# Foot-operated hydraulic pump for barber chairs

**Who needs it, and why**
Salon-chair builders buy the lift column ready made and fit it between their own base and seat. Barbers have their hands full, so one foot pedal must raise the seat, lower it and stop it turning.

**Performance**
- Lift and hold 200 kg, centred up to 100 mm off the seat post's axis
- At least 100 mm of travel, in at most 14 strokes, with at most 250 N on the pedal
- Lower at no more than 50 mm/s fully loaded; an empty 20 kg seat comes down within 20 s
- Turn freely all round; lock at any angle against 20 Nm
- Survive a 500 N stamp on the pedal, and 1.5 times working pressure without yielding
- 40,000 cycles of raising, lowering and locking

**Must fit**
- Base: 95 mm opening, 70 mm deep; four holes on a 115 mm circle for M6 threaded ends, nutted from below. The base falls away by 30 mm beyond a 200 mm radius
- Seat: 26 mm post, taper 1:13 over 30 mm, M8 thread in its end. Lowered, the post's top stands 320 ± 3 mm above the base's face; everything else stays below 290 mm
- Column at most 150 mm across, 200 mm at the pedal's pivot; pedal within 350 mm of the axis
- At most 10.5 kg

**Environment**
Salons at 15 to 35 °C, with hair, wet floors and cleaners. Shipped filled, possibly on its side, without leaking.

**Business**
- 10,000 a year
- Factory cost at most €45
- We are a mid-sized metal-goods maker with welding, sheet metal, presses, machining, grinding and assembly. Regular suppliers cover iron and aluminium castings, extrusions, forgings, mouldings, heat treatment, plating, powder coating, springs, bearings and seals.

## Design

## What 200 kg asks of a 26 mm post

The load is 1,962 N. The seat fixes a 26 mm post, so I carry that diameter down the whole ram: one plain bar, with an area of 531 mm². Working pressure is 1,962 / 531 = 3.7 MPa, and proof pressure 5.5 MPa.

A load 100 mm off the axis bends the ram with 196 Nm. Between guide and taper that gives 196,000 / 1,710 = 115 MPa at any height. Even the full moment at the 7 mm cross hole in the taper gives only about 196,000 / 820 = 240 MPa, and C45 steel yields at 305 MPa or more. The guide must take the same moment, so its length matters.

## Pump beside the ram, not beneath it

Heights here count from the column's underside, 61 mm below the base's face. The pump needs 96 mm, from its chamber floor to the head. Beneath the ram, it would lift the ram's foot from 17 to about 113 mm. After 110 mm of travel, only some 93 mm of ram would remain below the guide's top at 316 mm.

Beside the ram, the pump costs no height. The raised ram is guided from 135 to 316 mm, and each end of the guide takes about 196 / 0.181 = 1.1 kN. Ram and plunger stand 13 and 21 mm either side of the centre, in an 80 mm tank. The price is a thin spot: 2 mm of iron between the barrel's press seat and the tank's seal groove.

## Keeping the pedal out of the oil

The pedal shaft sits low, 30 mm above the base's face. An arm working the plunger directly would need two turning seals below the oil level. Instead, a 31 mm arm outside the tank pulls two links, which draw a push rod down through the head, above the oil. No moving pedal part crosses a wetted wall.

The rod's bore also vents the tank. At rest, an O-ring on the plunger head shuts it for transport. Full lift takes 531 × 110 = 58 cm³ of the 0.16 litre of ISO VG 46 oil, and the level, some 38 mm above the strainer, falls about 21 mm.

## Fourteen strokes against 250 newtons

The plunger is 20 mm in diameter and pumps over 15.6 mm. Each stroke lifts 15.6 × (20/26)² = 9.2 mm, so 110 mm takes 12 strokes. A 16 mm plunger would need 17 strokes even for 100 mm.

The pedal is heaviest at its lower stop: 1,161 N of oil force and about 593 N from two springs, acting at 26.7 mm, against a tread at 247 mm. That is 190 N before friction. A 25 mm plunger would need 260 N.

The lever is a U of 12 mm rod whose legs slide through the shaft. Drawn out to its dimples, it reaches 278 mm and its tails clear the base. A 500 N stamp then bends each leg with 250 × 268 / 170 = 394 MPa, so the C45 rod is hardened and tempered.

## Lowering beyond a pressure point

A separate release lever would break the one-pedal rule. I use the last 2.6 mm of plunger travel instead. At 15.6 mm a washer lands on the barrel, and a spring preloaded to about 320 N adds some 37 N at the tread, so the foot feels where pumping ends. Further down, a groove in the plunger opens a spill hole, then its tip pushes the delivery ball off its seat.

The 0.65 mm spill hole sets the speed. With a discharge factor of 0.64, 0.64 × 0.332 mm² × 92 m/s / 531 mm² gives 37 mm/s under 200 kg. A 0.8 mm hole would give 56 mm/s; a 0.4 mm hole would take about 25 s to lower an empty seat.

At 110 mm a drilling in the ram reaches the sleeve's overflow, and further strokes spill to the tank. A stop ring meets the sleeve at 112 mm.

## Stopping the swivel at any angle

A toothed lock holds more but only in steps, so I use friction. Lifting the pedal 17° raises the push rod off the plunger. Its cam bends a hardened leaf by 1.95 mm, and the leaf's nose rests on a level land. Its 1.6 kN acts 48 mm from the pivot and the bronze pad only 8 mm, so the pad gets about 9.5 kN. The ram rubs on the pad and on the opposite wall: 2 × 9,500 × 0.1 × 0.013 = 25 Nm.

A cam pressing the pad directly would have no spring travel to absorb wear. Even here, 0.1 mm of pad wear costs an estimated 30% of the force, so the leaf hangs on two adjusting screws.

## Making 10,000 a year for €45

- **Body and head:** sand-cast iron. One body casting unites cup, flange, pedal bearing and valve block; a welded body would need all these joined and sealed. Castings need draft, machining stock and straight drillings. The ductile-iron body has a hollow cup, which saves about 1.4 kg.
- **Tank and sleeve:** sawn from steel tube and bored; the sleeve is also grooved.
- **Ram, barrel, plunger, valve seats, pedal shaft:** turned and ground. The ram is hard-chromed; the plunger is case-hardened below its soft thread.
- **Push rod:** 42CrMo4, milled, then hardened for the cam's contact; its round outside is ground.
- **Arm, links, brake leaf:** the arm is forged with 5° draft; the others are stamped soft, then hardened.
- **Shroud and cap:** chromed ABS. The volume pays for a mould, which forms taper, ledges and shaft notches together; a drawn steel shell, 262 mm deep, would need several draws and then cutting.

Screws, washers, balls, O-rings, wiper, glide ring, strainer, plugs, dowel and clips are bought to standard sizes; the link pins are bought grooved to length. An ordinary M12 washer makes the pressure point.

## Building it upwards

1. Plug the passages and fit the mounting screws; then add valve springs, balls, seats and strainer.
2. Press in the barrel. Add the return spring and the plunger set, then ram, sleeve and tank.
3. Lower on the loaded head and tighten two M8 tie bolts.
4. Insert arm and shaft, and press in their dowel from below.
5. Fit brake leaf and links; fill, bleed, plug and set the brake.
6. Add shroud, cap and, last, the lever with its set screws.

## Check against the brief

- **200 kg, 100 mm off axis:** the ram doesn't yield, at 240 of 305 MPa; fatigue at its cross hole is to be worked out, and holding without sinking is to be tested.
- **Travel and strokes:** met, 110 mm in 12 full strokes, or 13 if a little oil leaks past the plunger.
- **Pedal force:** to be tested; 190 N before friction, an estimated 220 N with it.
- **Lowering:** to be tested; 37 mm/s at room temperature, faster in warm oil. An empty seat should take about 10 s.
- **Swivel:** free turning met; the leaf's nose clears the resting rod by 0.65 mm. The lock is to be tested: 25 Nm needs a friction of 0.1, and a hard push on an armrest can still turn the chair. After 0.1 mm of pad wear only some 17 Nm remain, short of 20: the leaf needs more spring travel, or the buyer must be asked about resetting.
- **500 N stamp:** to be tested, especially the lever's bends and the shaft's cross holes. An off-centre stamp on one leg, and the 3.5 mm of shaft left either side of it, must be calculated first.
- **Proof pressure:** to be tested. The oil puts only 5.5 × 16.7 / 2.35 = 39 MPa on the sleeve's wall around the glide ring, but the barrel's press fit may itself yield the 2 mm of iron; I must work out its tightest case, and ease the fit if so.
- **40,000 cycles:** to be tested. The leaf is highly strained, so it needs a fatigue sum before release, and its cam must stay greased or a released pedal could stick in the lock; a greasing interval is still to be set.
- **Base and seat fit:** met; 90 mm cup for 95, 61 mm deep for 70, post top at 319 mm for 320 ± 3, shroud top at 263 mm for 290.
- **Widths and reach:** met; 136 mm column (limit 150), 180 mm at the pivot (200), pedal within 312 mm (350), at its front corners.
- **Mass:** met by estimate, about 9 kg of 10.5; to be weighed.
- **Transport on its side, and salon wet:** to be tested. The links and brake leaf are only blackened, and rely on the shroud; if they rust, they need a zinc-flake coat.
- **€45:** not costed; suppliers' prices are still needed. The single body casting, moulded shroud, tube parts and standard bought parts serve it.

design.py (build123d, millimetres) builds the pieces and their assembly, and ends with product, the parts list, where each made piece names the folder of its shop programs. Its other words: bodies: what moves as one, the first standing still; joins: how the copies of a body hold; joints: a tree, each at 0 in the pose drawn; holds_by: the pair that keeps a setting, or hand, or load; flexible: thin and springy; stops: copies that meet at the end of a range; loops: pins that close a linkage; followers: pushed along until they touch; springs: their two ends; order: each copy with the way it comes from, and how far; show: about six seconds of the product at work; stands: false if it is held, hung or bolted down; mounted: what a wall, door or bench holds; part_of: the larger machine; limbs: a latch, tab or flap that bends as part of its piece; carries: the load of its use; yearly: how many are made in a year; spec: the ratings, loads, sizes and flows of such a product; turn: leaves its place by turning. Part 1 of 2:

FILE: design.py
"""Foot-operated hydraulic pump for a barber chair, upright as it is bolted in, with the lever at rest."""
from math import asin, atan2, cos, degrees, hypot, radians, sin, sqrt, tan

from build123d import *


# Layout
HEIGHT, STROKE = 380, 110
TRAVEL = STROKE + 2  # the overflow ends the stroke, 2 mm before the stop ring would
RAM_X, SHAFT_X, SHAFT_Z = -13, 22, 91
PUMP_X, SUCTION_AT, FILLER_AT = 21, (12, 24), (15, 24)
TIES = [(0, -30), (0, 30)]
PLAY, SEAT_PRESS, BARREL_PRESS = 0.05, 0.03, 0.05  # slip fits; ground press fits in bored holes

# Shroud and cap
SHROUD_D, SHROUD_TOP_D, SHROUD_Z, SHROUD_TOP, SHROUD_EDGE, WALL = 136, 109, 62, 324, 6, 2.5
LEDGE_Z, LEDGE_Y, FLAT_TOP_Y = 162, 55.5, 48
OPENING_D, NOTCH_W, NOTCH_TOP, NOTCH_R = 32, 23, 104, 8
SCREW_AT, SCREW_HEAD_D, SCREW_HEAD_H, SINK_D = (11, -9), 7.5, 2.2, 8.4  # DIN 965 M4
CAP_X, CAP_D, CAP_T = 34, 28, 1.2
SEAT_RIB, CAP_HOLE, CATCH, CATCH_PLAY, HOOK_W, HOOK_L, BARB = 1.5, 22, 7, 0.2, 4, 9, 0.4

# Body
CUP_D, CUP_EDGE, FLANGE_Z, BOLT_CIRCLE = 90, 4, 61, 115  # four M6 ends on the chair base's 115 mm diagonal
FLANGE_D, FLANGE_W, FLANGE_TOP, HOLLOW_D, HOLLOW_BOSS_D = 128, 108, 70, 80, 40
DECK, POCKET_D, POCKET_FLOOR, CHAMBER_FLOOR = 149, 30, 17, 131
SLOT_W, SLOT_H, SLOT_BACK, PUNCH_D, LEAD_D = 18.8, 41, 5.5, 11, 33.6  # room for the pump arm and its dowel; lead-in for the sleeve's seal
PASSAGE_D, PLUG_DEPTH, DELIVERY_Z, SUCTION_Z, TIE_DEPTH = 5, 13, 119, 132, 16

# Tank, head and seals (groove diameter, width); the head's heights count from its underside
TANK_D, TANK_BORE, TANK_SEAT, TANK_MOUTH, SPIGOT_D, SPIGOT_L, HEAD_Z = 80, 74, 76, 77.2, 75.8, 9, 227
PLATE_TOP, GUIDE_D, BOSS_END, BOSS_W, BOSS_TOP, DRAFT = 19, 43, 33.5, 14, 30.5, 1
SPOT_Z, TIE_SPOT_D, FILLER_SPOT_D, TIE_HOLE, WASHER_T = 17, 16.5, 15, 8.4, 1.6
LUG_END, LUG_T, WINDOW_X, TROUGH_D, TROUGH_Z, SCREW_DEPTH = 17, 5, 5, 16, 27.5, 8.5
TANK_GROOVE, RAM_GROOVE, SLEEVE_GROOVE, GLIDE_GROOVE, TIE_GROOVE = (72, 3.15), (30.2, 3.15), (29, 2.65), (33.3, 3.2), (10.4, 2)
GREASE_GROOVE, GREASE_Z, WIPER_D, WIPER_T, WIPER_H, VENT_CONE = (29, 12), 54, 34, 4, 7, 2
SLEEVE_SEAL_Z, GLIDE_Z, GLIDE_D = 6, 19, 29

# Ram and sleeve
RAM_D, TAPER, TAPER_L, RAM_TAP = 26, 13, 30, 12  # seat socket: 26 mm, taper 1:13, M8
CROSS_D, CROSS_SINK, CROSS_DROP = 7, 8.5, 18
RAM_PLAY, RING_WIRE, RING_SLOT, DRILLING_L, BLEED_D, BLEED_MOUTH = 0.08, 2, 2.2, 32, 1.5, 2
SLEEVE_D, SLEEVE_END_D, SLEEVE_FOOT, SLEEVE_GUIDE, SLEEVE_RELIEF, BAND_D, BAND_TOP = 35, 32, 14, 50, 27, 38, 30
OVERFLOW_GROOVE, OVERFLOW_Z, OVERFLOW_D = (29, 4), 24, 3

# Pump and valves
PLUNGER_D, PLUNGER_PLAY, PLUNGER_Z, PUMP_STROKE = 20, 0.03, 152, 15.6
STEM_D, STUD_L, STUD_RELIEF, COLLAR_T, STEP_D, STEP_T, SPANNER_D, SPANNER_R = 12.5, 10, (6.4, 2), 3, 24.2, 1.5, 2.5, 10.5
VENT_GROOVE, BUTTON_D, BUTTON_H, POINT_WASHER_T = (12, 2), 13.5, 3, 2.5
TIP_D, TIP_L, RELEASE_GROOVE, RELEASE_Z, FEED_D, FEED_R = 2.5, 9, (18, 4), 22, 3, 5
BARREL_D, BARREL_FOOT_D, BARREL_FOOT, BARREL_TOP, BARREL_STEP = 28, 26, 13, 31, 3
SPILL_D, SPILL_Z, SPILL_MOUTH, SPILL_DEPTH = 0.65, 6.8, 3, 2.8
BARREL_RELIEF, RELIEF_TOP = 20.5, 2  # where pressing narrows the bore, it is clear of the plunger
SEAT_D, SEAT_L, SEAT_BORE, SEAT_CONE, BALL_D, BALL_ROOM, NEST_D, NEST_L = 10, 6, 3.6, 0.7, 6, 8, 5.5, 1.5
VALVE_DEPTH, STRAINER_SINK, BALL_LIFT = 10, 4, 1.8
RETURN_D, RETURN_WIRE, RETURN_FREE = 29.5, 2.5, 71
LOWERING_D, LOWERING_WIRE, LOWERING_FREE = 20.5, 3.2, 30
VALVE_SPRING_D, VALVE_WIRE, VALVE_FREE = 5.2, 0.4, 7

# Lever and linkage
SHAFT_D, SHAFT_L, SHAFT_PLAY, LEG_HOLE = 20, 180, 0.1, 12.8  # the holes leave room for the bent legs' spacing; the set screws take it up
LEVER_D, LEVER_Y, LEVER_RISE, TAIL, REACH, TOE, KNEE = 12, 76, 33, 42, 190, 61, 24
KNEE_R, CORNER_R, DIMPLE_D, DIMPLE_AT = 45, 18, 9, 11
ARM_L, ARM_W, ARM_T, HUB_D, HUB_T, ARM_RISE, FORGE_DRAFT = 31, 18, 13.6, 31, 18, 12, 5
DOWEL_D, DOWEL_L, DOWEL_PRESS = 8, 30, 0.02
PIN_D, PIN_HOLE, LINK_T, LINK_GAP, LINK_EYE, LINK_NECK, LINK_LEAN, LINK_TOP = 8, 8.1, 4, 14.4, 8.5, 10, 3, 286

# Swivel lock; land and notch count from the push rod's axis, the shoulder from the brake lever's nose
ROD_D, ROD_END, ROD_FOOT, LAND, NOTCH, SHOULDER_DROP, SHOULDER_R, RAMP, MILL_R = 14, 7, 3, 5.5, 2.9, 8.3, 2.5, 40, 5
PAD_D, PAD_Z, RIDGE_W, RIDGE_H = 16, 300, 4, 1.5
LEAF_X, LEAF_T, LEAF_W, TONGUE_W, LEAF_TOP, LEAF_TAPER = 7, 4, 46, 13, 7.5, (-15, -34.5)  # heights from the adjusters
JOGGLE, JOGGLE_R, LEAF_TAIL, NOSE_Z, NOSE_PLAY = 35, 8, 4, 258, 0.65
ADJUSTER_Y, ADJUSTER_Z, ADJUSTER_HOLE, ADJUSTER_DEPTH = 15.5, 306, 6.6, 10
ROCKER_TURN, ROCKER_EDGE, ROCKER_RUN, ROCKER_W, ROCKER_DEPTH, ROCKER_R = 35, 0.4, (-5, 15), 6, 0.3, 0.5  # relief beside each adjuster, from its axis


def eye(angle):
    """Where the pump arm's eye stands, with the arm at that angle above level."""
    return SHAFT_X + ARM_L * cos(radians(angle)), SHAFT_Z + ARM_L * sin(radians(angle))


def rod_drop(pedal):
    """How far the links draw the push rod down at that angle of the pedal."""
    x, z = eye(ARM_RISE - pedal)
    return LINK_TOP - z - sqrt(LINK_X ** 2 + LINK_Z ** 2 - (x - PUMP_X) ** 2)


# Worked out
HEAD_H = SHROUD_TOP - WALL - SEAT_RIB - HEAD_Z
TANK_Z, TANK_L, TANK_SEAT_L = DECK - SPIGOT_L, HEAD_Z - DECK + 2 * SPIGOT_L, SPIGOT_L + 0.5
TANK_LEAD, SLEEVE_LEAD = (TANK_MOUTH - TANK_SEAT) / 2 / tan(radians(20)), (LEAD_D - SLEEVE_END_D) / 2 / tan(radians(30))
SLEEVE_Z = DECK - SLEEVE_FOOT
SLEEVE_L = HEAD_Z + SPIGOT_L - SLEEVE_Z - 0.2
RAM_L = HEIGHT - POCKET_FLOOR
RING_Z = SLEEVE_Z - TRAVEL - RING_WIRE / 2 * (sqrt(2) - 1) - POCKET_FLOOR  # the stop ring meets the sleeve's chamfer at full travel
BLEED_Z = SLEEVE_Z + OVERFLOW_Z - (OVERFLOW_GROOVE[1] + BLEED_MOUTH) / 2 - STROKE - POCKET_FLOOR  # and the bleed hole the overflow at full stroke
CROSS_R = (RAM_D - RAM_PLAY - (TAPER_L - CROSS_DROP) / TAPER) / 2
VALVES = [(PUMP_X, 0, CHAMBER_FLOOR - SEAT_L), (*SUCTION_AT, DECK - STRAINER_SINK - SEAT_L)]  # seat faces: delivery, suction
BALL_DROP = BALL_D / sqrt(2) - SEAT_BORE / 2 - SEAT_CONE
VALVE_SPRING_L = VALVE_DEPTH - BALL_DROP - sqrt((BALL_D / 2) ** 2 - (VALVE_SPRING_D / 2 - VALVE_WIRE) ** 2)
STEM_Z = DECK + BARREL_TOP + PUMP_STROKE  # the washer on the plunger's shoulder lands on the barrel where pumping ends
PLUNGER_L, STEM_L = STEM_Z - PLUNGER_Z, HEAD_Z - STEM_Z
RETURN_Z, LOWERING_Z = DECK + BARREL_TOP - BARREL_STEP, STEM_Z + POINT_WASHER_T
RETURN_L, LOWERING_L = HEAD_Z - COLLAR_T - RETURN_Z, HEAD_Z - COLLAR_T - STEP_T - LOWERING_Z
EYE_X, EYE_Z = eye(ARM_RISE)
ROOF = (TANK_D / 2 - SHAFT_X, SLOT_H / 2)
SWING = ARM_RISE + degrees(asin((SHAFT_Z - FLANGE_TOP - ARM_W / 2) / ARM_L))  # down, until the arm lands on the flange
LOCKED = ARM_RISE - degrees(atan2(ROOF[1], ROOF[0]) - asin(ARM_W / 2 / hypot(*ROOF)))  # up, until it meets the roof of its slot
LINK_X, LINK_Z = PUMP_X - EYE_X, LINK_TOP - EYE_Z
LINK_OUTLINE = [(-LINK_EYE, -LINK_EYE, 8), (LINK_EYE + 0.5, -LINK_EYE, 8), (LINK_NECK - LINK_EYE - LINK_LEAN, LINK_Z + LINK_EYE, 20),
                (LINK_X - LINK_EYE, LINK_Z + LINK_EYE, 8), (LINK_X - LINK_EYE, LINK_Z - LINK_EYE, 8), (-LINK_EYE - LINK_LEAN, LINK_Z - LINK_EYE, 8)]
PIN_GRIP = LINK_GAP + 2 * LINK_T
PLUNGER_TRAVEL, LOCK_LIFT = rod_drop(SWING), -rod_drop(LOCKED)
ROD_Z = HEAD_Z + BUTTON_H
ROD_L = LINK_TOP + ROD_END - ROD_Z
NOSE_X, NOSE_R, SLANT = PUMP_X - NOTCH - NOSE_PLAY, JOGGLE_R + LEAF_T, radians(JOGGLE)
SHOULDER_Z = NOSE_Z - ROD_Z - SHOULDER_DROP + SHOULDER_R * tan(radians(RAMP / 2))
NOTCH_Z = NOSE_Z - ROD_Z + PLUNGER_TRAVEL + NOSE_R * tan(SLANT / 2) + 0.5
CAM = [(-ROD_D, ROD_FOOT), (-LAND, ROD_FOOT), (-LAND, SHOULDER_Z), (-NOTCH, SHOULDER_Z + (LAND - NOTCH) / tan(radians(RAMP))), (-NOTCH, NOTCH_Z),
       (-ROD_D, NOTCH_Z + (ROD_D - NOTCH) / tan(SLANT))]  # land, ramp, notch and run-out
MID_R = JOGGLE_R + LEAF_T / 2
CREST = (NOSE_X - NOSE_R + MID_R / cos(SLANT) - LEAF_X, NOSE_Z - ADJUSTER_Z)
TAIL_RUN = MID_R * tan(SLANT) + LEAF_TAIL
LEAF_PATH = [(LEAF_T / 2, LEAF_TOP), (LEAF_T / 2, CREST[1] + (CREST[0] - LEAF_T / 2) / tan(SLANT)), CREST,
             (CREST[0] - TAIL_RUN * sin(SLANT), CREST[1] - TAIL_RUN * cos(SLANT))]  # middle of the strip
PASSAGES = [(Plane((1 - TANK_D / 2, 0, DELIVERY_Z), z_dir=(-1, 0, 0)), TANK_D / 2 - 1 + PUMP_X),
            (Plane((SUCTION_AT[0], 4 - TANK_D / 2, SUCTION_Z), z_dir=(0, -1, 0)), TANK_D / 2 - 4 + SUCTION_AT[1])]  # plug face, length
MOUNTS = [(p.position.X, p.position.Y) for p in PolarLocations(BOLT_CIRCLE / 2, 4, 45)]

BASE = (Align.CENTER, Align.CENTER, Align.MIN)
ADD, CUT = Mode.ADD, Mode.SUBTRACT


def rod(d, start, end, at=(0, 0), mode=ADD, plane=Plane.XY):
    """A cylinder from start to end along the plane's normal."""
    with Locations(plane * Pos(*at, start)):
        Cylinder(d / 2, end - start, align=BASE, mode=mode)


def bore(d, start, end, at=(0, 0), plane=Plane.XY):
    rod(d, start, end, at, CUT, plane)


def groove(size, z, face_d, at=(0, 0)):
    """A groove of size (floor diameter, width), centred on z, in a round face of face_d."""
    with BuildSketch(Plane.XZ.offset(-at[1])) as section:
        with Locations((at[0] + (size[0] + face_d) / 4, z)):
            Rectangle(abs(face_d - size[0]) / 2, size[1])
    revolve(section.sketch, Axis((*at, 0), (0, 0, 1)), mode=CUT)


def rim(part, d, z):
    """The round edge of that diameter at that height."""
    return [e for e in part.edges().filter_by(GeomType.CIRCLE) if abs(2 * e.radius - d) < 0.01 and abs(e.arc_center.Z - z) < 0.01]


def shroud_form(inset=0):
    """The shroud as a solid, or the room inside it: a cone with two flats that end in sloping ledges."""
    with BuildPart() as form:
        with Locations((0, 0, SHROUD_Z)):
            Cone(SHROUD_D / 2 - inset, SHROUD_TOP_D / 2 - inset, SHROUD_TOP - SHROUD_Z - inset, align=BASE)
        with BuildSketch(Plane.YZ):
            y, z = LEDGE_Y - inset, LEDGE_Z - inset * tan(radians(22.5))
            Polygon((y, z), (y + 20, z - 20), (y + 20, SHROUD_TOP), (FLAT_TOP_Y - inset, SHROUD_TOP), align=None)
            mirror(about=Plane.YZ)  # the far flat
        extrude(amount=SHROUD_D, both=True, mode=CUT)
        fillet(form.edges().filter_by(lambda e: e.bounding_box().min.Z > LEDGE_Z - 2 and e.bounding_box().size.Z > 100), 10 - inset)
        fillet(form.faces().sort_by(Axis.Z)[-1].edges(), SHROUD_EDGE - inset)
    return form.part


def make_shroud():
    under = SHROUD_TOP - WALL
    with BuildPart() as shroud:
        add(shroud_form())
        add(shroud_form(WALL), mode=CUT)
        with BuildSketch(Plane.XY.offset(under)):  # it rests on the head by a ring and the screw's boss
            with Locations((RAM_X, 0)):
                Circle(WIPER_D / 2 + 2)
                Circle(WIPER_D / 2 + 0.5, mode=CUT)
            with Locations(SCREW_AT):
                Circle(SINK_D / 2)
        extrude(amount=-SEAT_RIB)
        with BuildSketch(Plane.XY.offset(under)):  # the collar that the cap's hooks catch under
            with Locations((CAP_X, 0)):
                Circle(CAP_HOLE / 2 + 1.6)
        extrude(amount=WALL - CAP_T - CATCH + CATCH_PLAY, taper=DRAFT)
        fillet([e for e in shroud.edges().filter_by(GeomType.CIRCLE).filter_by_position(Axis.Z, under - 0.01, under + 0.01) if e.is_closed], 0.8)
        bore(OPENING_D, under - SEAT_RIB, SHROUD_TOP, (RAM_X, 0))
        bore(CAP_HOLE, under - HOOK_L, SHROUD_TOP, (CAP_X, 0))
        bore(CAP_D + 0.4, SHROUD_TOP - CAP_T, SHROUD_TOP, (CAP_X, 0))
        with Locations((*SCREW_AT, SHROUD_TOP)):
            CounterSinkHole(2.25, SINK_D / 2, WALL + SEAT_RIB, 90)
        with BuildSketch(Plane.XZ) as notch:  # the notches drop over the shaft
            with Locations((SHAFT_X, SHROUD_Z)):
                Trapezoid(NOTCH_W + 2, NOTCH_TOP - SHROUD_Z, 88.5, align=(Align.CENTER, Align.MIN))
            fillet(notch.vertices().group_by(Axis.Y)[-1], NOTCH_R)
        extrude(amount=SHROUD_D, both=True, mode=CUT)
    return shroud.part


def make_cap():
    """Blanks the second hole in the shroud's top."""
    r = CAP_HOLE / 2 - 0.05
    with BuildPart() as cap:
        with BuildSketch(Plane.XZ):  # two snap hooks
            Polygon((r - 1.1, 0), (r - 1, -HOOK_L), (r - 0.3, -HOOK_L), (r + BARB, -CATCH - 0.4), (r + BARB, -CATCH), (r, -CATCH), (r, 0), align=None)
        revolve(axis=Axis.Z)
        Box(CAP_D, HOOK_W, 2 * HOOK_L, mode=Mode.INTERSECT)
        rod(CAP_D, 0, CAP_T)
        fillet(rim(cap, CAP_D, CAP_T), 0.5)
    return cap.part


def cup_hollow():
    """The crescent that lightens the cup from below"""
    with BuildPart() as hollow:
        with BuildSketch() as crescent:
            Circle(HOLLOW_D / 2)
            with Locations((RAM_X, 0)):
                Circle(HOLLOW_BOSS_D / 2, mode=CUT)
            with Locations((-HOLLOW_D / 2, 0)):
                Rectangle(HOLLOW_BOSS_D, HOLLOW_BOSS_D - 4, mode=CUT)
            fillet(crescent.vertices().filter_by_position(Axis.X, -HOLLOW_D, RAM_X), 4.5)
        extrude(amount=FLANGE_Z + 2)
        draft(hollow.faces().filter_by(Axis.Z, reverse=True), Plane.XY, DRAFT)
        fillet(hollow.faces().sort_by(Axis.Z)[-1].edges(), 3)
    return hollow.part


def flange_outline():
    with BuildSketch() as outline:
        Circle(FLANGE_D / 2)
        Rectangle(FLANGE_W, FLANGE_W, mode=Mode.INTERSECT)
    return outline.sketch


def make_body():
    with BuildPart() as body:
        rod(CUP_D, 0, FLANGE_Z)
        with BuildSketch(Plane.XY.offset(FLANGE_Z)):
            add(flange_outline())
        extrude(amount=FLANGE_TOP - FLANGE_Z)
        rod(TANK_D, FLANGE_TOP, TANK_Z)
        rod(SPIGOT_D, TANK_Z, DECK)
        fillet(rim(body, CUP_D, 0), CUP_EDGE)
        chamfer(rim(body, SPIGOT_D, DECK), 1)
        groove(TANK_GROOVE, DECK - SPIGOT_L / 2, SPIGOT_D)
        add(cup_hollow(), mode=CUT)
        for at in MOUNTS:
            bore(6, FLANGE_Z, FLANGE_TOP, at)
        for at in TIES:
            bore(8, DECK - TIE_DEPTH, DECK, at)
            bore(6.8, DECK - TIE_DEPTH - 3, DECK, at)
        # ram pocket, pump chamber and valve pockets
        bore(POCKET_D, POCKET_FLOOR, DECK, (RAM_X, 0))
        bore(SLEEVE_END_D, SLEEVE_Z - 0.5, DECK, (RAM_X, 0))
        with Locations((RAM_X, 0, DECK - SLEEVE_LEAD)):
            Cone(SLEEVE_END_D / 2, LEAD_D / 2, SLEEVE_LEAD, align=BASE, mode=CUT)
        bore(BARREL_FOOT_D, CHAMBER_FLOOR, DECK, (PUMP_X, 0))
        for x, y, z in VALVES:
            bore(SEAT_D, z, DECK, (x, y))
            bore(BALL_ROOM, z - VALVE_DEPTH + NEST_L, z, (x, y))
            bore(NEST_D, z - VALVE_DEPTH, z, (x, y))
        # plugged passages: delivery valve to ram pocket, suction valve to pump chamber
        for mouth, length in PASSAGES:
            bore(PASSAGE_D, -length, 0, plane=mouth)
            bore(7, -PLUG_DEPTH - 2, 0, plane=mouth)
            bore(8, -PLUG_DEPTH, 0, plane=mouth)
            bore(9, 0, 5, plane=mouth)
        # shaft bearing, the arm's slot, and the way in and out for its dowel
        bore(SHAFT_D, -TANK_D, TANK_D, (SHAFT_X, SHAFT_Z), Plane.XZ)
        with BuildSketch(Plane.YZ.offset(SLOT_BACK)):
            with Locations((0, SHAFT_Z)):
                RectangleRounded(SLOT_W, SLOT_H, 5)
        extrude(amount=TANK_D, mode=CUT)
        bore(PUNCH_D, FLANGE_Z - 5, SHAFT_Z, (SHAFT_X, 0))
    return body.part


def head_tower(stock=0):
    """The head as cast, from its plate up: a pear-shaped guide for ram and push rod, stepped back above the push rod's boss."""
    flank = [(RAM_X, GUIDE_D / 2), (WINDOW_X, GUIDE_D / 2), (BOSS_END, BOSS_W / 2)]
    with BuildPart() as tower:
        with BuildSketch(Plane.XY.offset(PLATE_TOP)) as pear:
            Polygon(*[(x, -y) for x, y in flank], *flank[::-1], align=None)
            fillet(pear.vertices().filter_by_position(Axis.X, 0, BOSS_END + 1), 8)
            with Locations((RAM_X, 0)):
                Circle(GUIDE_D / 2)
        extrude(amount=HEAD_H + stock - PLATE_TOP)
        draft(tower.faces().filter_by(Axis.Z, reverse=True), Plane.XY.offset(PLATE_TOP), DRAFT)
        with BuildSketch(Plane.XZ) as step:
            Polygon((LUG_END + 1.2, BOSS_TOP + stock), (TANK_D, BOSS_TOP + stock), (TANK_D, HEAD_H + stock), (LUG_END, HEAD_H + stock), align=None)
            fillet(step.vertices().sort_by_distance((0, 0, 0))[0], 3)
        extrude(amount=GUIDE_D, both=True, mode=CUT)
        rod(TANK_D, SPIGOT_L, PLATE_TOP)
        fillet(tower.faces().filter_by(Axis.Z).filter_by_position(Axis.Z, PLATE_TOP, PLATE_TOP)[0].inner_wires()[0].edges(), 3)
    return tower.part

def make_head():
    with BuildPart() as head:
        add(head_tower())
        rod(SPIGOT_D, 0, SPIGOT_L)
        chamfer(rim(head, SPIGOT_D, 0), 1)
        groove(TANK_GROOVE, SPIGOT_L / 2, SPIGOT_D)
        bore(RAM_D, 0, HEAD_H, (RAM_X, 0))
        bore(SLEEVE_END_D, 0, SPIGOT_L, (RAM_X, 0))
        bore(RAM_GROOVE[0], 0, SPIGOT_L + RAM_GROOVE[1], (RAM_X, 0))
        groove(GREASE_GROOVE, GREASE_Z, RAM_D, (RAM_X, 0))  # packed with grease for the guide, between ram seal and wiper
        bore(WIPER_D, HEAD_H - WIPER_T, HEAD_H, (RAM_X, 0))
        with Locations((WINDOW_X, 0, BOSS_TOP)):  # window for the brake lever, push rod and links
            Box(TANK_D, TANK_D, HEAD_H - LUG_T - BOSS_TOP, align=(Align.MIN, Align.CENTER, Align.MIN), mode=CUT)
        bore(TROUGH_D, -TANK_D, TANK_D, (WINDOW_X + TROUGH_D / 2, TROUGH_Z), Plane.XZ)  # room for the brake lever's tail
        bore(ROD_D, 0, BOSS_TOP, (PUMP_X, 0))
        chamfer(rim(head, ROD_D, 0), VENT_CONE)
        bore(PAD_D, RAM_X, WINDOW_X, (0, PAD_Z - HEAD_Z), Plane.YZ)
        for y in (-ADJUSTER_Y, ADJUSTER_Y):
            bore(6, WINDOW_X - ADJUSTER_DEPTH, WINDOW_X, (y, ADJUSTER_Z - HEAD_Z), Plane.YZ)
            bore(5, WINDOW_X - ADJUSTER_DEPTH - 2, WINDOW_X, (y, ADJUSTER_Z - HEAD_Z), Plane.YZ)
        for at, d, spot_d in ((TIES[0], TIE_HOLE, TIE_SPOT_D), (TIES[1], TIE_HOLE, TIE_SPOT_D), (FILLER_AT, 10, FILLER_SPOT_D)):
            bore(d, 0, PLATE_TOP, at)
            bore(spot_d, SPOT_Z, BOSS_TOP, at)
        for at in TIES:
            bore(TIE_GROOVE[0], SPOT_Z - TIE_GROOVE[1], SPOT_Z, at)
        bore(4, HEAD_H - SCREW_DEPTH, HEAD_H, SCREW_AT)
        bore(3.3, HEAD_H - SCREW_DEPTH - 1.5, HEAD_H, SCREW_AT)
    return head.part


def make_tank():
    with BuildPart() as tank:
        rod(TANK_D, 0, TANK_L)
        bore(TANK_BORE, 0, TANK_L)
        for end in (Plane.XY, Plane((0, 0, TANK_L), z_dir=(0, 0, -1))):  # bored seats for the O-rings
            bore(TANK_SEAT, 0, TANK_SEAT_L, plane=end)
            with Locations(end):
                Cone(TANK_MOUTH / 2, TANK_SEAT / 2, TANK_LEAD, align=BASE, mode=CUT)
    return tank.part


def make_sleeve():
    with BuildPart() as sleeve:
        rod(SLEEVE_END_D - PLAY, 0, SLEEVE_L)
        rod(SLEEVE_D, SLEEVE_FOOT, SLEEVE_L - SPIGOT_L)
        rod(BAND_D, SLEEVE_FOOT, BAND_TOP)
        chamfer(rim(sleeve, SLEEVE_END_D - PLAY, 0) + rim(sleeve, SLEEVE_END_D - PLAY, SLEEVE_L), 0.5)
        bore(RAM_D, 0, SLEEVE_GUIDE)
        bore(SLEEVE_RELIEF, SLEEVE_GUIDE, SLEEVE_L)
        chamfer(rim(sleeve, RAM_D, 0), RING_WIRE / 2)
        groove(SLEEVE_GROOVE, SLEEVE_SEAL_Z, SLEEVE_END_D)
        groove(GLIDE_GROOVE, GLIDE_Z, RAM_D)
        groove(OVERFLOW_GROOVE, OVERFLOW_Z, RAM_D)
        bore(OVERFLOW_D, 0, BAND_D, (0, OVERFLOW_Z), Plane.XZ)
    return sleeve.part


def make_ram():
    d = RAM_D - RAM_PLAY  # under the hard chrome
    tip_d = d - TAPER_L / TAPER
    with BuildPart() as ram:
        rod(d, 0, RAM_L - TAPER_L)
        with Locations((0, 0, RAM_L - TAPER_L)):
            Cone(d / 2, tip_d / 2, TAPER_L, align=BASE)
        chamfer(rim(ram, d, 0) + rim(ram, tip_d, RAM_L), 0.8)
        with Locations((0, 0, RAM_L)):
            CounterSinkHole(4, 5, RAM_TAP, 90)
        bore(6.8, RAM_L - CROSS_DROP, RAM_L)
        with Locations(*[Plane((0, way * CROSS_R, RAM_L - CROSS_DROP), z_dir=(0, way, 0)) for way in (-1, 1)]):
            CounterSinkHole(CROSS_D / 2, CROSS_SINK / 2, CROSS_R, 90)
        with Locations((0, 0, RING_Z)):  # half-round groove for DIN 7993 A26
            Torus((RAM_D - RING_WIRE + RING_SLOT) / 2, RING_SLOT / 2, mode=CUT)
        bore(PASSAGE_D, 0, DRILLING_L)
        with Locations(Plane((0, -d / 2, BLEED_Z), z_dir=(0, -1, 0))):  # its mouth is polished, and narrower than the glide ring that it crosses
            CounterSinkHole(BLEED_D / 2, BLEED_MOUTH / 2, d / 2, 90)
    return ram.part


def make_barrel():
    with BuildPart() as barrel:
        rod(BARREL_FOOT_D + BARREL_PRESS, -BARREL_FOOT, 0)
        rod(BARREL_D, 0, BARREL_TOP - BARREL_STEP)
        rod(STEP_D, 0, BARREL_TOP)
        bore(PLUNGER_D, -BARREL_FOOT, BARREL_TOP)
        bore(BARREL_RELIEF, -BARREL_FOOT, RELIEF_TOP)
        chamfer(rim(barrel, BARREL_FOOT_D + BARREL_PRESS, -BARREL_FOOT) + rim(barrel, PLUNGER_D, BARREL_TOP), 0.5)
        bore(SPILL_D, 0, BARREL_D, (0, SPILL_Z), Plane.XZ)
        bore(SPILL_MOUTH, BARREL_D / 2 - SPILL_DEPTH, BARREL_D, (0, SPILL_Z), Plane.XZ)
        with Locations(Plane((0, SPILL_DEPTH - BARREL_D / 2, SPILL_Z), z_dir=(0, 1, 0))):
            Cone(SPILL_MOUTH / 2, 0, SPILL_MOUTH / 2 / tan(radians(59)), align=BASE, mode=CUT)
    return barrel.part


def make_plunger():
    """Past the pressure point the groove meets the spill hole, and the tip unseats the delivery ball."""
    with BuildPart() as plunger:
        rod(PLUNGER_D - PLUNGER_PLAY, 0, PLUNGER_L)
        rod(TIP_D, -TIP_L, 0)
        chamfer(rim(plunger, PLUNGER_D - PLUNGER_PLAY, 0) + rim(plunger, PLUNGER_D - PLUNGER_PLAY, PLUNGER_L), 0.5)
        bore(8, PLUNGER_L - STUD_L - 2, PLUNGER_L)
        bore(6.8, PLUNGER_L - STUD_L - 4.5, PLUNGER_L)
        groove(RELEASE_GROOVE, RELEASE_Z, PLUNGER_D)
        bore(FEED_D, 0, RELEASE_Z + FEED_D, (0, -FEED_R))
        bore(FEED_D, FEED_R, PLUNGER_D, (0, RELEASE_Z), Plane.XZ)
    return plunger.part


def make_plunger_head():
    """Preloads the lowering spring. Its O-ring shuts the push rod's bore at rest, and vents the tank in each stroke."""
    with BuildPart() as head:
        rod(8, -STUD_L, 0)
        chamfer(rim(head, 8, -STUD_L), 0.8)
        groove(STUD_RELIEF, -STUD_RELIEF[1] / 2, 8)
        rod(STEM_D, 0, STEM_L)
        rod(STEP_D, STEM_L - COLLAR_T - STEP_T, STEM_L)
        rod(BARREL_D, STEM_L - COLLAR_T, STEM_L)
        rod(BUTTON_D, STEM_L, STEM_L + BUTTON_H)
        groove(VENT_GROOVE, STEM_L + VENT_GROOVE[1] / 2, BUTTON_D)
        for x in (-SPANNER_R, SPANNER_R):
            bore(SPANNER_D, STEM_L - COLLAR_T, STEM_L, (x, 0))
    return head.part


def make_valve_seat():
    with BuildPart() as seat:
        rod(SEAT_D + SEAT_PRESS, 0, SEAT_L)
        bore(SEAT_BORE, 0, SEAT_L)
        chamfer(rim(seat, SEAT_BORE, 0) + rim(seat, SEAT_D + SEAT_PRESS, 0), SEAT_CONE)
    return seat.part


def make_push_rod():
    """Drawn up off the plunger, its greased shoulder bends the brake lever, whose nose then stands on the level land."""
    with BuildPart() as push_rod:
        rod(ROD_D - PLAY, 0, ROD_L)
        chamfer(push_rod.edges().filter_by(GeomType.CIRCLE), 0.8)
        with BuildSketch(Plane.XZ) as cam:
            Polygon(*CAM, align=None)
            for corner, r in zip(CAM[1:], (MILL_R, SHOULDER_R, MILL_R, MILL_R)):
                fillet(cam.vertices().sort_by_distance((*corner, 0))[0], r)
        extrude(amount=ROD_D, both=True, mode=CUT)
        bore(PIN_HOLE, -ROD_D, ROD_D, (0, ROD_L - ROD_END), Plane.XZ)
    return push_rod.part


def rocker_path(way):
    """The ends of the relief's middle line on the brake lever's face, for the left or right adjusting screw."""
    ends = [Vector(run, ROCKER_EDGE + ROCKER_W / 2).rotate(Axis.Z, ROCKER_TURN) for run in ROCKER_RUN]
    return [(way * (ADJUSTER_Y + end.X), end.Y) for end in ends]


def rocker_relief(way):
    """Leaves an edge across the screw's hole, on which the leaf rocks under the head without bending the screw."""
    with BuildPart() as relief:
        with BuildSketch(Plane.YZ.offset(LEAF_T - ROCKER_DEPTH)):
            SlotArc(Edge.make_line(*rocker_path(way)), ROCKER_W)
        extrude(amount=2 * ROCKER_R)
        fillet(relief.faces().sort_by(Axis.X)[0].edges(), ROCKER_R)
    return relief.part


def make_brake_lever():
    """A stiff leaf that hangs on two adjusting screws and lies across the pad: 1.6 kN at its nose press the pad with 9.5 kN."""
    flank = [(LEAF_W / 2, LEAF_TOP), (LEAF_W / 2, LEAF_TAPER[0]), (TONGUE_W / 2, LEAF_TAPER[1]), (TONGUE_W / 2, 2 * CREST[1])]
    with BuildPart() as lever:
        with BuildLine(Plane.XZ) as middle:
            FilletPolyline(*LEAF_PATH, radius=MID_R)
        with BuildSketch(Plane.XY.offset(LEAF_TOP)):
            Rectangle(LEAF_T, LEAF_W, align=(Align.MIN, Align.CENTER))
        sweep(path=middle.wire())
        with BuildSketch(Plane.YZ) as blank:
            Polygon(*[(-y, z) for y, z in flank], *flank[::-1], align=None)
            fillet(blank.vertices().filter_by_position(Axis.Y, LEAF_TAPER[1] - 1, LEAF_TAPER[1] + 1), JOGGLE_R)
            with Locations((-ADJUSTER_Y, 0), (ADJUSTER_Y, 0)):
                Circle(ADJUSTER_HOLE / 2, mode=CUT)
        extrude(amount=LEAF_W, mode=Mode.INTERSECT)
        add([rocker_relief(way) for way in (-1, 1)], mode=CUT)
    return lever.part


def make_brake_pad():
    """Solid bronze, with a ridge across its back for the brake lever. Its origin lies on the ram's axis."""
    with BuildPart() as pad:
        rod(PAD_D - 2 * PLAY, 0, LEAF_X - RAM_X, plane=Plane.YZ)
        bore(RAM_D - RAM_PLAY, -PAD_D, PAD_D)
        with Locations(*[(LEAF_X - RAM_X, 0, way * (RIDGE_W + PAD_D) / 2) for way in (-1, 1)]):
            Box(2 * RIDGE_H, PAD_D, PAD_D, mode=CUT)
    return pad.part


def make_shaft():
    """Along z; the lever's legs pass along x."""
    with BuildPart() as shaft:
        rod(SHAFT_D - SHAFT_PLAY, -SHAFT_L / 2, SHAFT_L / 2)
        chamfer(shaft.edges().filter_by(GeomType.CIRCLE), 1)
        bore(10, LEVER_Y, SHAFT_L / 2)
        bore(LEG_HOLE, -SHAFT_D, SHAFT_D, (0, LEVER_Y), Plane.YZ)
        split(bisect_by=Plane.XY)
        mirror(about=Plane.XY)
        bore(DOWEL_D - DOWEL_PRESS, -SHAFT_D, SHAFT_D, plane=Plane.XZ.rotated((0, 0, -LEVER_RISE)))
    return shaft.part


def arm_forging():
    with BuildPart() as forging:
        with BuildSketch() as outline:
            with Locations((ARM_L / 2, 0)):
                SlotCenterToCenter(ARM_L, ARM_W)
            Circle(HUB_D / 2)
            fillet(outline.vertices().filter_by_position(Axis.X, 1, ARM_L - 1), 3)
        extrude(amount=HUB_T / 2)
        draft(forging.faces().filter_by(Axis.Z, reverse=True), Plane.XY, FORGE_DRAFT)
        with BuildSketch(Plane.XZ) as step:  # the arm is thinner than its hub
            Polygon((HUB_D / 2 - 2, HUB_T / 2), (HUB_D / 2 + 2, ARM_T / 2), (2 * ARM_L, ARM_T / 2), (2 * ARM_L, HUB_T), (0, HUB_T), (0, HUB_T / 2), align=None)
            fillet(step.vertices().filter_by_position(Axis.X, 1, ARM_L), 4)
        extrude(amount=HUB_D, both=True, mode=CUT)
        fillet(forging.edges().filter_by(lambda e: e.bounding_box().min.Z > 1 and e.bounding_box().size.X > 0.1), 1.5)
        mirror(about=Plane.XY)
    return forging.part


def make_pump_arm():
    with BuildPart() as arm:
        add(arm_forging())
        bore(SHAFT_D, -HUB_T, HUB_T)
        bore(PIN_HOLE, -HUB_T, HUB_T, (ARM_L, 0))
        bore(DOWEL_D - DOWEL_PRESS, -HUB_D, HUB_D, plane=Plane.XZ.rotated((0, 0, -ARM_RISE)))
    return arm.part


def make_link():
    """Runs up beside the tank and hooks over the head."""
    with BuildPart() as link:
        with BuildSketch() as blank:
            Polygon(*[(x, y) for x, y, r in LINK_OUTLINE], align=None)
            for x, y, r in LINK_OUTLINE:
                fillet(blank.vertices().sort_by_distance((x, y, 0))[0], r)
            with Locations((0, 0), (LINK_X, LINK_Z)):
                Circle(PIN_HOLE / 2, mode=CUT)
        extrude(amount=LINK_T)
    return link.part


def make_lever():
    """Its origin is the shaft's middle; the legs run along x. On the chair it is drawn out to its dimples, so that its tails clear the base."""
    toe = (REACH + TOE * cos(radians(KNEE)), -TOE * sin(radians(KNEE)))
    side = [(-TAIL, 0), (REACH, 0), toe]
    with BuildPart() as lever:
        with BuildLine() as path:
            FilletPolyline(*[(x, -LEVER_Y, z) for x, z in side], *[(x, LEVER_Y, z) for x, z in side[::-1]], radius=[KNEE_R, CORNER_R, CORNER_R, KNEE_R])
        with BuildSketch(Plane.YZ.offset(-TAIL)):
            with Locations((-LEVER_Y, 0)):
                Circle(LEVER_D / 2)
        sweep(path=path.wire())
        chamfer(lever.edges().group_by(Axis.X)[0], 0.5)
        for way in (-1, 1):  # the set screws take these dimples when the lever is set to its full reach
            with Locations(Plane((DIMPLE_AT - TAIL, way * (LEVER_Y + LEVER_D / 2), 0), z_dir=(0, -way, 0))):
                Cone(DIMPLE_D / 2, 0, DIMPLE_D / 2 / tan(radians(59)), align=BASE, mode=CUT)
    return lever.part


def make_tube(d, wall, length):
    """A coil spring as fitted, a washer or a plain ring."""
    with BuildPart() as tube:
        rod(d, 0, length)
        bore(d - 2 * wall, 0, length)
    return tube.part


def make_return_spring():
    return make_tube(RETURN_D, RETURN_WIRE, RETURN_L)


def make_lowering_spring():
    return make_tube(LOWERING_D, LOWERING_WIRE, LOWERING_L)


def make_valve_spring():
    return make_tube(VALVE_SPRING_D, VALVE_WIRE, VALVE_SPRING_L)


# Bought parts
def make_socket_screw(d, length, key, head_d=0, head_h=0):
    """ISO 4762 or DIN 908 with a head; ISO 4026 or DIN 906 without."""
    with BuildPart() as screw:
        rod(d, -length, 0)
        chamfer(rim(screw, d, -length), 0.6)
        if head_d:
            rod(head_d, 0, head_h)
            chamfer(rim(screw, head_d, head_h), 0.08 * head_h)
        with BuildSketch(Plane.XY.offset(head_h)):
            RegularPolygon(key / 2, 6, major_radius=False)
        extrude(amount=-d / 2, mode=CUT)
    return screw.part


def make_adjusting_screw():
    """Class 10.9; its solid head bears on the brake lever's rocker edge."""
    with BuildPart() as screw:
        rod(12, 0, 4)
        chamfer(screw.edges().filter_by(GeomType.CIRCLE), 0.8)
        with BuildSketch():
            RegularPolygon(5, 6, major_radius=False)
        extrude(amount=4, mode=Mode.INTERSECT)
        rod(6, -14, 0)
        chamfer(rim(screw, 6, -14), 0.6)
    return screw.part


def make_shroud_screw():
    with BuildPart() as screw:
        rod(4, -10, 0)
        rod(SCREW_HEAD_D, -SCREW_HEAD_H, 0)
        chamfer(rim(screw, SCREW_HEAD_D, -SCREW_HEAD_H), SCREW_HEAD_D / 2 - 2.01)
        for plane in (Plane.XZ, Plane.YZ):
            with BuildSketch(plane):
                Polygon((-2.4, 0), (-0.6, -2.2), (0.6, -2.2), (2.4, 0), align=None)
            extrude(amount=0.5, both=True, mode=CUT)
    return screw.part


def make_strainer():
    with BuildPart() as strainer:
        rod(SEAT_D + 0.09, 0, 16)
        bore(SEAT_D - 1.2, 0, 15)
        with Locations((0, 0, 10)), PolarLocations(SEAT_D / 2, 12):
            Box(2, 1.4, 8, mode=CUT)
    return strainer.part


def make_dowel():
    """Its thread, for a puller, points down."""
    with BuildPart() as dowel:
        rod(DOWEL_D, -DOWEL_L / 2, DOWEL_L / 2)
        chamfer(dowel.edges().filter_by(GeomType.CIRCLE), 1, 0.3)
        bore(5, -DOWEL_L / 2, 8 - DOWEL_L / 2)
    return dowel.part


def make_wiper():
    r = RAM_D / 2
    with BuildPart() as wiper:
        with BuildSketch(Plane.XZ):
            Polygon((r + 0.5, 0), (WIPER_D / 2 + 0.05, 0), (WIPER_D / 2 + 0.05, WIPER_T), (r + 2, WIPER_T), (r + 0.6, WIPER_H), (r - 0.2, WIPER_H), (r + 0.5, WIPER_T), align=None)
        revolve(axis=Axis.Z)
    return wiper.part


def make_link_pin():
    with BuildPart() as pin:
        rod(12, 0, 2)
        rod(PIN_D, -PIN_GRIP - 3, 0)
        groove((7, 0.95), -PIN_GRIP - 0.475, PIN_D)
    return pin.part


def make_clip():
    with BuildPart() as clip:
        add(make_tube(14, 3.5, 0.9))
        with Locations((-7, 0)):
            Box(14, 5.8, 2, mode=CUT)
    return clip.part


def make_ring(inside, cord, arc=360):
    """An O-ring, or an open ring of wire."""
    with BuildPart() as ring:
        with BuildSketch(Plane.XZ):
            with Locations(((inside + cord) / 2, 0)):
                Circle(cord / 2)
        revolve(axis=Axis.Z, revolution_arc=arc)
    return ring.part


if __name__ == "__main__":
    ACROSS = Rot(90, 0, 0)  # a piece's z along -y
    at_shaft, at_head = Pos(SHAFT_X, 0, SHAFT_Z), Pos(0, 0, HEAD_Z)
    at_lever = at_shaft * Rot(0, -LEVER_RISE, 0)
    pins = [Pos(x, -PIN_GRIP / 2, z) * ACROSS for x, z in ((EYE_X, EYE_Z), (PUMP_X, LINK_TOP))]
    spot = HEAD_Z + SPOT_Z
    seat, ball, valve_spring, link = make_valve_seat(), Sphere(BALL_D / 2), make_valve_spring(), make_link()
    assembly = Compound(children=[
        Pos() * make_body(),  # Body-1
        Pos() * make_shroud(),  # Shroud-1

        Pos(CAP_X, 0, SHROUD_TOP - CAP_T) * Rot(0, 0, 90) * make_cap(),  # Cap-1
        Pos(*SCREW_AT, SHROUD_TOP) * make_shroud_screw(),  # Shroud screw-1
        *[Pos(*at, FLANGE_TOP) * make_socket_screw(6, 25, 5, 10, 6) for at in MOUNTS],  # Mounting screw
        Pos(0, 0, TANK_Z) * make_tank(),  # Tank-1
        at_head * make_head(),  # Head-1
        *[Pos(0, 0, z) * make_ring(72, 2.5) for z in (DECK - SPIGOT_L / 2, HEAD_Z + SPIGOT_L / 2)],  # Tank seal
        *[Pos(*at, spot - TIE_GROOVE[1] / 2) * make_ring(8, 1.5) for at in TIES],  # Bolt seal
        *[Pos(*at, spot) * make_tube(16, 3.8, WASHER_T) for at in TIES],  # Bolt washer
        *[Pos(*at, spot + WASHER_T) * make_socket_screw(8, 110, 6, 13, 8) for at in TIES],  # Tie bolt
        Pos(*FILLER_AT, spot) * make_tube(14, 1.9, 1),  # Plug washer-1
        Pos(*FILLER_AT, spot + 1) * make_socket_screw(10, 8, 5, 14, 3),  # Fill plug-1
        *[mouth.location * make_socket_screw(8, 8, 4) for mouth, _ in PASSAGES],  # Passage plug
        Pos(RAM_X, 0, SLEEVE_Z) * make_sleeve(),  # Ram sleeve-1
        Pos(RAM_X, 0, SLEEVE_Z + SLEEVE_SEAL_Z) * make_ring(29, 2),  # Sleeve seal-1
        Pos(RAM_X, 0, SLEEVE_Z + GLIDE_Z) * make_ring(GLIDE_D, 2.5),  # Glide ring seal-1
        Pos(RAM_X, 0, SLEEVE_Z + GLIDE_Z - 1.5) * make_tube(GLIDE_D, (GLIDE_D - RAM_D + RAM_PLAY) / 2, 3),  # Glide ring-1
        Pos(RAM_X, 0, HEAD_Z + SPIGOT_L + RAM_GROOVE[1] / 2) * make_ring(26, 2.5),  # Ram seal-1
        Pos(RAM_X, 0, HEAD_Z + HEAD_H - WIPER_T) * make_wiper(),  # Wiper-1
        Pos(RAM_X, 0, POCKET_FLOOR) * make_ram(),  # Ram-1
        Pos(RAM_X, 0, POCKET_FLOOR + RING_Z) * make_ring(RAM_D - RING_WIRE, RING_WIRE, 345),  # Stop ring-1
        Pos(PUMP_X, 0, DECK) * make_barrel(),  # Barrel-1
        Pos(PUMP_X, 0, PLUNGER_Z) * make_plunger(),  # Plunger-1
        Pos(PUMP_X, 0, STEM_Z) * make_tube(24, 5.5, POINT_WASHER_T),  # Stop washer-1
        Pos(PUMP_X, 0, LOWERING_Z) * make_lowering_spring(),  # Lowering spring-1
        Pos(PUMP_X, 0, STEM_Z) * make_plunger_head(),  # Plunger head-1
        Pos(PUMP_X, 0, HEAD_Z + VENT_GROOVE[1] / 2) * make_ring(12, 2),  # Vent seal-1
        Pos(PUMP_X, 0, RETURN_Z) * make_return_spring(),  # Return spring-1
        *[Pos(at) * seat for at in VALVES],  # Valve seat
        *[Pos(x, y, z - BALL_DROP) * ball for x, y, z in VALVES],  # Valve ball
        *[Pos(x, y, z - VALVE_DEPTH) * valve_spring for x, y, z in VALVES],  # Valve spring
        Pos(*SUCTION_AT, DECK - STRAINER_SINK) * make_strainer(),  # Strainer-1
        Pos(PUMP_X, 0, ROD_Z) * make_push_rod(),  # Push rod-1
        Pos(RAM_X, 0, PAD_Z) * make_brake_pad(),  # Brake pad-1
        Pos(LEAF_X, 0, ADJUSTER_Z) * make_brake_lever(),  # Brake lever-1
        *[Pos(LEAF_X + LEAF_T, y, ADJUSTER_Z) * Rot(0, 90, 0) * make_adjusting_screw() for y in (-ADJUSTER_Y, ADJUSTER_Y)],  # Adjusting screw
        at_lever * ACROSS * make_shaft(),  # Pedal shaft-1
        at_shaft * Rot(0, -ARM_RISE, 0) * ACROSS * make_pump_arm(),  # Pump arm-1
        at_shaft * make_dowel(),  # Cross pin-1
        *[Pos(EYE_X, y, EYE_Z) * ACROSS * link for y in (-LINK_GAP / 2, PIN_GRIP / 2)],  # Link
        *[at * make_link_pin() for at in pins],  # Link pin
        *[at * Pos(0, 0, -PIN_GRIP - 0.9) * make_clip() for at in pins],  # Clip
        at_lever * make_lever(),  # Foot lever-1
        *[at_shaft * Rot(turn, 0, 0) * Pos(0, 0, SHAFT_L / 2) * make_socket_screw(10, 8, 5) for turn in (90, -90)],  # Set screw
    ])

UP, DOWN, FRONT, BACK, RIGHT, LEFT = (0, 0, 1), (0, 0, -1), (0, -1, 0), (0, 1, 0), (1, 0, 0), (-1, 0, 0)
PUMPED, STEPS = 29, 12  # pedal angle at the pressure point, and strokes to full height
LOAD, BAR, TREAD = 1962, 37, 500  # 200 kg, its pressure, and a hard tread on the lever
ROOT_Z = PAD_Z - RIDGE_W / 2  # the brake lever bends from the pad's ridge
BENT = degrees((LAND - NOTCH - NOSE_PLAY) / (ROOT_Z - NOSE_Z))
# It holds 0.16 litre of ISO VG 46 oil, which stands 45 mm below the filler's mouth with the ram down; the oil is left out
IN_TANK, IN_PUMP, IN_POCKET = [*SUCTION_AT, DECK + 5], [PUMP_X + 6, 0, DECK - 5], [RAM_X, 0, POCKET_FLOOR + 15]


def made(folder, material, finish, **more):
    return {"folder": folder, "material": material, "finish": finish, **more}


def stud(male, start, end):
    return [{"male": male, "d": 8, "pitch": 1.25, "from": [0, 0, start], "to": [0, 0, end]}]


def bought(name, material, finish, grams, thread=None):
    """thread: diameter, pitch, start and end along z"""
    threads = [{"male": True, "d": thread[0], "pitch": thread[1], "from": [0, 0, thread[2]], "to": [0, 0, thread[3]]}] if thread else []
    return {"bought": name, "material": material, "finish": finish, "grams": grams, "threads": threads}


def put(way, travel, *copies):
    return {"put": list(copies), "from": way, "travel": travel}


def oring(size):
    return {"bought": "ORING " + size, "material": "rubber NBR"}


product = {
    "name": "Hydraulic pump for a barber chair",
    "yearly": 10000,
    "part_of": "barber chair",
    "stands": False,
    "mounted": ["Body-1"],
    "pieces": {
        "Body": made("body", "ductile iron", "black paint"),
        "Head": made("head", "cast iron", "black paint"),
        "Tank": made("tank", "mild steel S235", "black paint"),
        "Shroud": made("shroud", "ABS", "chrome"),
        "Cap": made("cap", "ABS", "chrome"),
        "Ram": made("ram", "steel C45", "chrome"),
        "Ram sleeve": made("ram_sleeve", "structural steel S355", "steel"),
        "Barrel": made("barrel", "steel C45", "steel"),
        "Plunger": made("plunger", "case-hardening steel 16MnCr5", "steel", threads=stud(False, PLUNGER_L, PLUNGER_L - STUD_L - 2)),
        "Plunger head": made("plunger_head", "steel C45", "steel", threads=stud(True, -STUD_RELIEF[1], -STUD_L)),
        "Valve seat": made("valve_seat", "steel C45", "steel"),
        "Return spring": made("return_spring", "spring steel", "steel"),
        "Lowering spring": made("lowering_spring", "spring steel", "steel"),
        "Valve spring": made("valve_spring", "spring steel", "steel"),
        "Push rod": made("push_rod", "alloy steel 42CrMo4", "blackened steel"),
        "Brake lever": made("brake_lever", "alloy steel 42CrMo4", "blackened steel"),
        "Brake pad": made("brake_pad", "phosphor bronze", "phosphor bronze"),
        "Pedal shaft": made("pedal_shaft", "steel C45", "chrome"),
        "Pump arm": made("pump_arm", "alloy steel 42CrMo4", "blackened steel"),
        "Link": made("link", "steel C45", "blackened steel"),
        "Foot lever": made("foot_lever", "steel C45", "chrome"),
        "Mounting screw": {"bought": "ISO4762 M6x25", "finish": "blackened steel"},
        "Tie bolt": {"bought": "ISO4762 M8x110"},
        "Bolt washer": {"bought": "ISO7089 M8"},
        "Stop washer": {"bought": "ISO7089 M12"},
        "Adjusting screw": {"bought": "ISO4017 M6x14"},
        "Set screw": {"bought": "ISO4026 M10x8", "finish": "blackened steel"},
        "Valve ball": {"bought": "BALL 6"},
        "Clip": {"bought": "DIN6799 7", "flexible": True},
        "Tank seal": oring("72x2.5"),
        "Ram seal": oring("26x2.5"),
        "Sleeve seal": oring("29x2"),
        "Glide ring seal": oring("29x2.5"),
        "Bolt seal": oring("8x1.5"),
        "Vent seal": oring("12x2"),
        "Glide ring": bought("glide ring for a 26 mm rod and a groove 33.3 x 3.2, polyurethane 60 Shore D, fit to cross ports", "TPU", "yellow plastic", 0.5),
        "Wiper": bought("rod wiper 26 x 34 x 4/7, NBR, steel-cased", "rubber NBR", "black rubber", 5),
        "Shroud screw": bought("countersunk screw DIN 965 M4x10, cross recess", "steel", "chrome", 1, (4, 0.7, -SCREW_HEAD_H, -10)),
        "Fill plug": bought("screw plug DIN908 M10x1, steel, hexagon socket 5", "mild steel S235", "zinc steel", 7.3, (10, 1, -1.5, -8)),
        "Passage plug": bought("taper screw plug DIN906 M8x1, steel, hexagon socket 4", "mild steel S235", "blackened steel", 2.5, (8, 1, 0, -8)),
        "Plug washer": bought("flat sealing ring DIN 7603 10 x 14 x 1, copper, for M10", "copper", "copper", 0.6),
        "Strainer": bought("push-in thimble strainer 10 x 16, brass mesh", "brass", "brass", 2),
        "Cross pin": bought("pull dowel ISO 8735 8 x 30, hardened, with an M5 thread", "steel", "steel", 10.5),
        "Link pin": bought("hinge pin 8 mm, grip 22.4, head 12 x 2, hardened, grooved for a DIN 6799 clip", "steel", "blackened steel", 12),
        "Stop ring": bought("round wire snap ring DIN 7993 A26, on a shaft 26, wire 2", "spring steel", "steel", 2),
    },
    "bodies": {
        "frame": ["Body-1"],  # with the brake pad, which slides under 0.1 mm in its bore
        "ram": ["Ram-1", "Stop ring-1"],
        "pedal": ["Foot lever-1", "Pedal shaft-1", "Pump arm-1", "Cross pin-1", "Set screw-1", "Set screw-2"],
        "links": ["Link-1", "Link-2", "Link pin-1", "Link pin-2", "Clip-1", "Clip-2"],  # the pins are free to turn
        "push rod": ["Push rod-1"],
        "plunger": ["Plunger-1", "Plunger head-1", "Vent seal-1"],
        "stop washer": ["Stop washer-1"],
        "delivery ball": ["Valve ball-1"],
        "suction ball": ["Valve ball-2"],
    },
    "joins": [
        ["Cap-1", "Shroud-1", "snap"], ["Barrel-1", "Body-1", "press"], ["Valve seat-1", "Body-1", "press"], ["Valve seat-2", "Body-1", "press"],
        ["Strainer-1", "Body-1", "press"], ["Wiper-1", "Head-1", "press"], ["Cross pin-1", "Pedal shaft-1", "press"], ["Cross pin-1", "Pump arm-1", "press"],
        ["Stop ring-1", "Ram-1", "snap"], ["Clip-1", "Link pin-1", "snap"], ["Clip-2", "Link pin-2", "snap"],
    ],
    "joints": [
        # Down it pumps, and past the pressure point it lowers; up it brakes the swivel with 25 to 37 Nm, and stays by the brake lever's friction
        {"name": "pedal", "type": "hinge", "on": "frame", "moves": "pedal", "at": [SHAFT_X, 0, SHAFT_Z], "axis": BACK, "range": [LOCKED, SWING],
         "holds_by": ["Push rod-1", "brake"]},
        {"name": "links", "type": "hinge", "on": "pedal", "moves": "links", "at": [EYE_X, 0, EYE_Z], "axis": BACK},
        {"name": "push", "type": "slide", "on": "frame", "moves": "push rod", "at": [PUMP_X, 0, NOSE_Z], "axis": DOWN, "range": [-LOCK_LIFT, PLUNGER_TRAVEL]},
        {"name": "plunge", "type": "slide", "on": "frame", "moves": "plunger", "at": [PUMP_X, 0, RETURN_Z], "axis": DOWN, "range": [0, PLUNGER_TRAVEL]},
        {"name": "point", "type": "slide", "on": "plunger", "moves": "stop washer", "at": [PUMP_X, 0, STEM_Z], "axis": UP, "range": [0, PLUNGER_TRAVEL - PUMP_STROKE]},
        # Each ball lifts as far as the flow, or the plunger's tip, moves it against its spring, and has no stop there
        {"name": "delivery", "type": "slide", "on": "frame", "moves": "delivery ball", "at": VALVES[0], "axis": DOWN, "range": [0, BALL_LIFT], "holds_by": "load"},
        {"name": "suction", "type": "slide", "on": "frame", "moves": "suction ball", "at": VALVES[1], "axis": DOWN, "range": [0, BALL_LIFT], "holds_by": "load"},
        # Oil drives the ram, 9.2 mm a stroke, and the delivery ball holds it; the swivel is endless
        {"name": "lift", "type": "turn-slide", "on": "frame", "moves": "ram", "at": [RAM_X, 0, PAD_Z], "axis": UP,
         "range": {"slide": [0, TRAVEL], "turn": [-180, 180]}, "holds_by": "load"},
    ],
    "limbs": [{"name": "brake", "of": "Brake lever-1", "box": [[-1, -LEAF_W, 2 * CREST[1]], [LEAF_W, LEAF_W, ROOT_Z - ADJUSTER_Z]],
               "at": [LEAF_X + LEAF_T / 2, 0, ROOT_Z], "axis": BACK, "range": [0, BENT + 0.1]}],
    "loops": [{"between": ["links", "push rod"], "at": [PUMP_X, 0, LINK_TOP], "axis": BACK}],
    "followers": [{"joint": "plunge", "between": ["Plunger head-1", "Push rod-1"], "toward": -1},
                  {"joint": "point", "between": ["Stop washer-1", "Barrel-1"], "toward": -1},
                  {"joint": "delivery", "between": ["Valve ball-1", "Plunger-1"], "toward": -1},
                  {"joint": "brake", "between": ["brake", "Push rod-1"], "toward": -1}],
    "stops": [{"joint": "pedal", "at": SWING, "between": ["Pump arm-1", "Body-1"]},
              {"joint": "pedal", "at": LOCKED, "between": ["Pump arm-1", "Body-1"]},
              {"joint": "lift.slide", "at": 0, "between": ["Ram-1", "Body-1"]},
              {"joint": "lift.slide", "at": TRAVEL, "between": ["Stop ring-1", "Ram sleeve-1"]}],
    "springs": [{"copy": "Return spring-1", "from": ["frame", [PUMP_X, 0, RETURN_Z]], "to": ["plunger", [PUMP_X, 0, RETURN_Z + RETURN_L]]},
                {"copy": "Lowering spring-1", "from": ["stop washer", [PUMP_X, 0, LOWERING_Z]], "to": ["plunger", [PUMP_X, 0, LOWERING_Z + LOWERING_L]]},
                *[{"copy": f"Valve spring-{n}", "from": ["frame", [x, y, z - VALVE_DEPTH]], "to": [body, [x, y, z - VALVE_DEPTH + VALVE_SPRING_L]]}
                  for n, body, (x, y, z) in zip((1, 2), ("delivery ball", "suction ball"), VALVES)]],
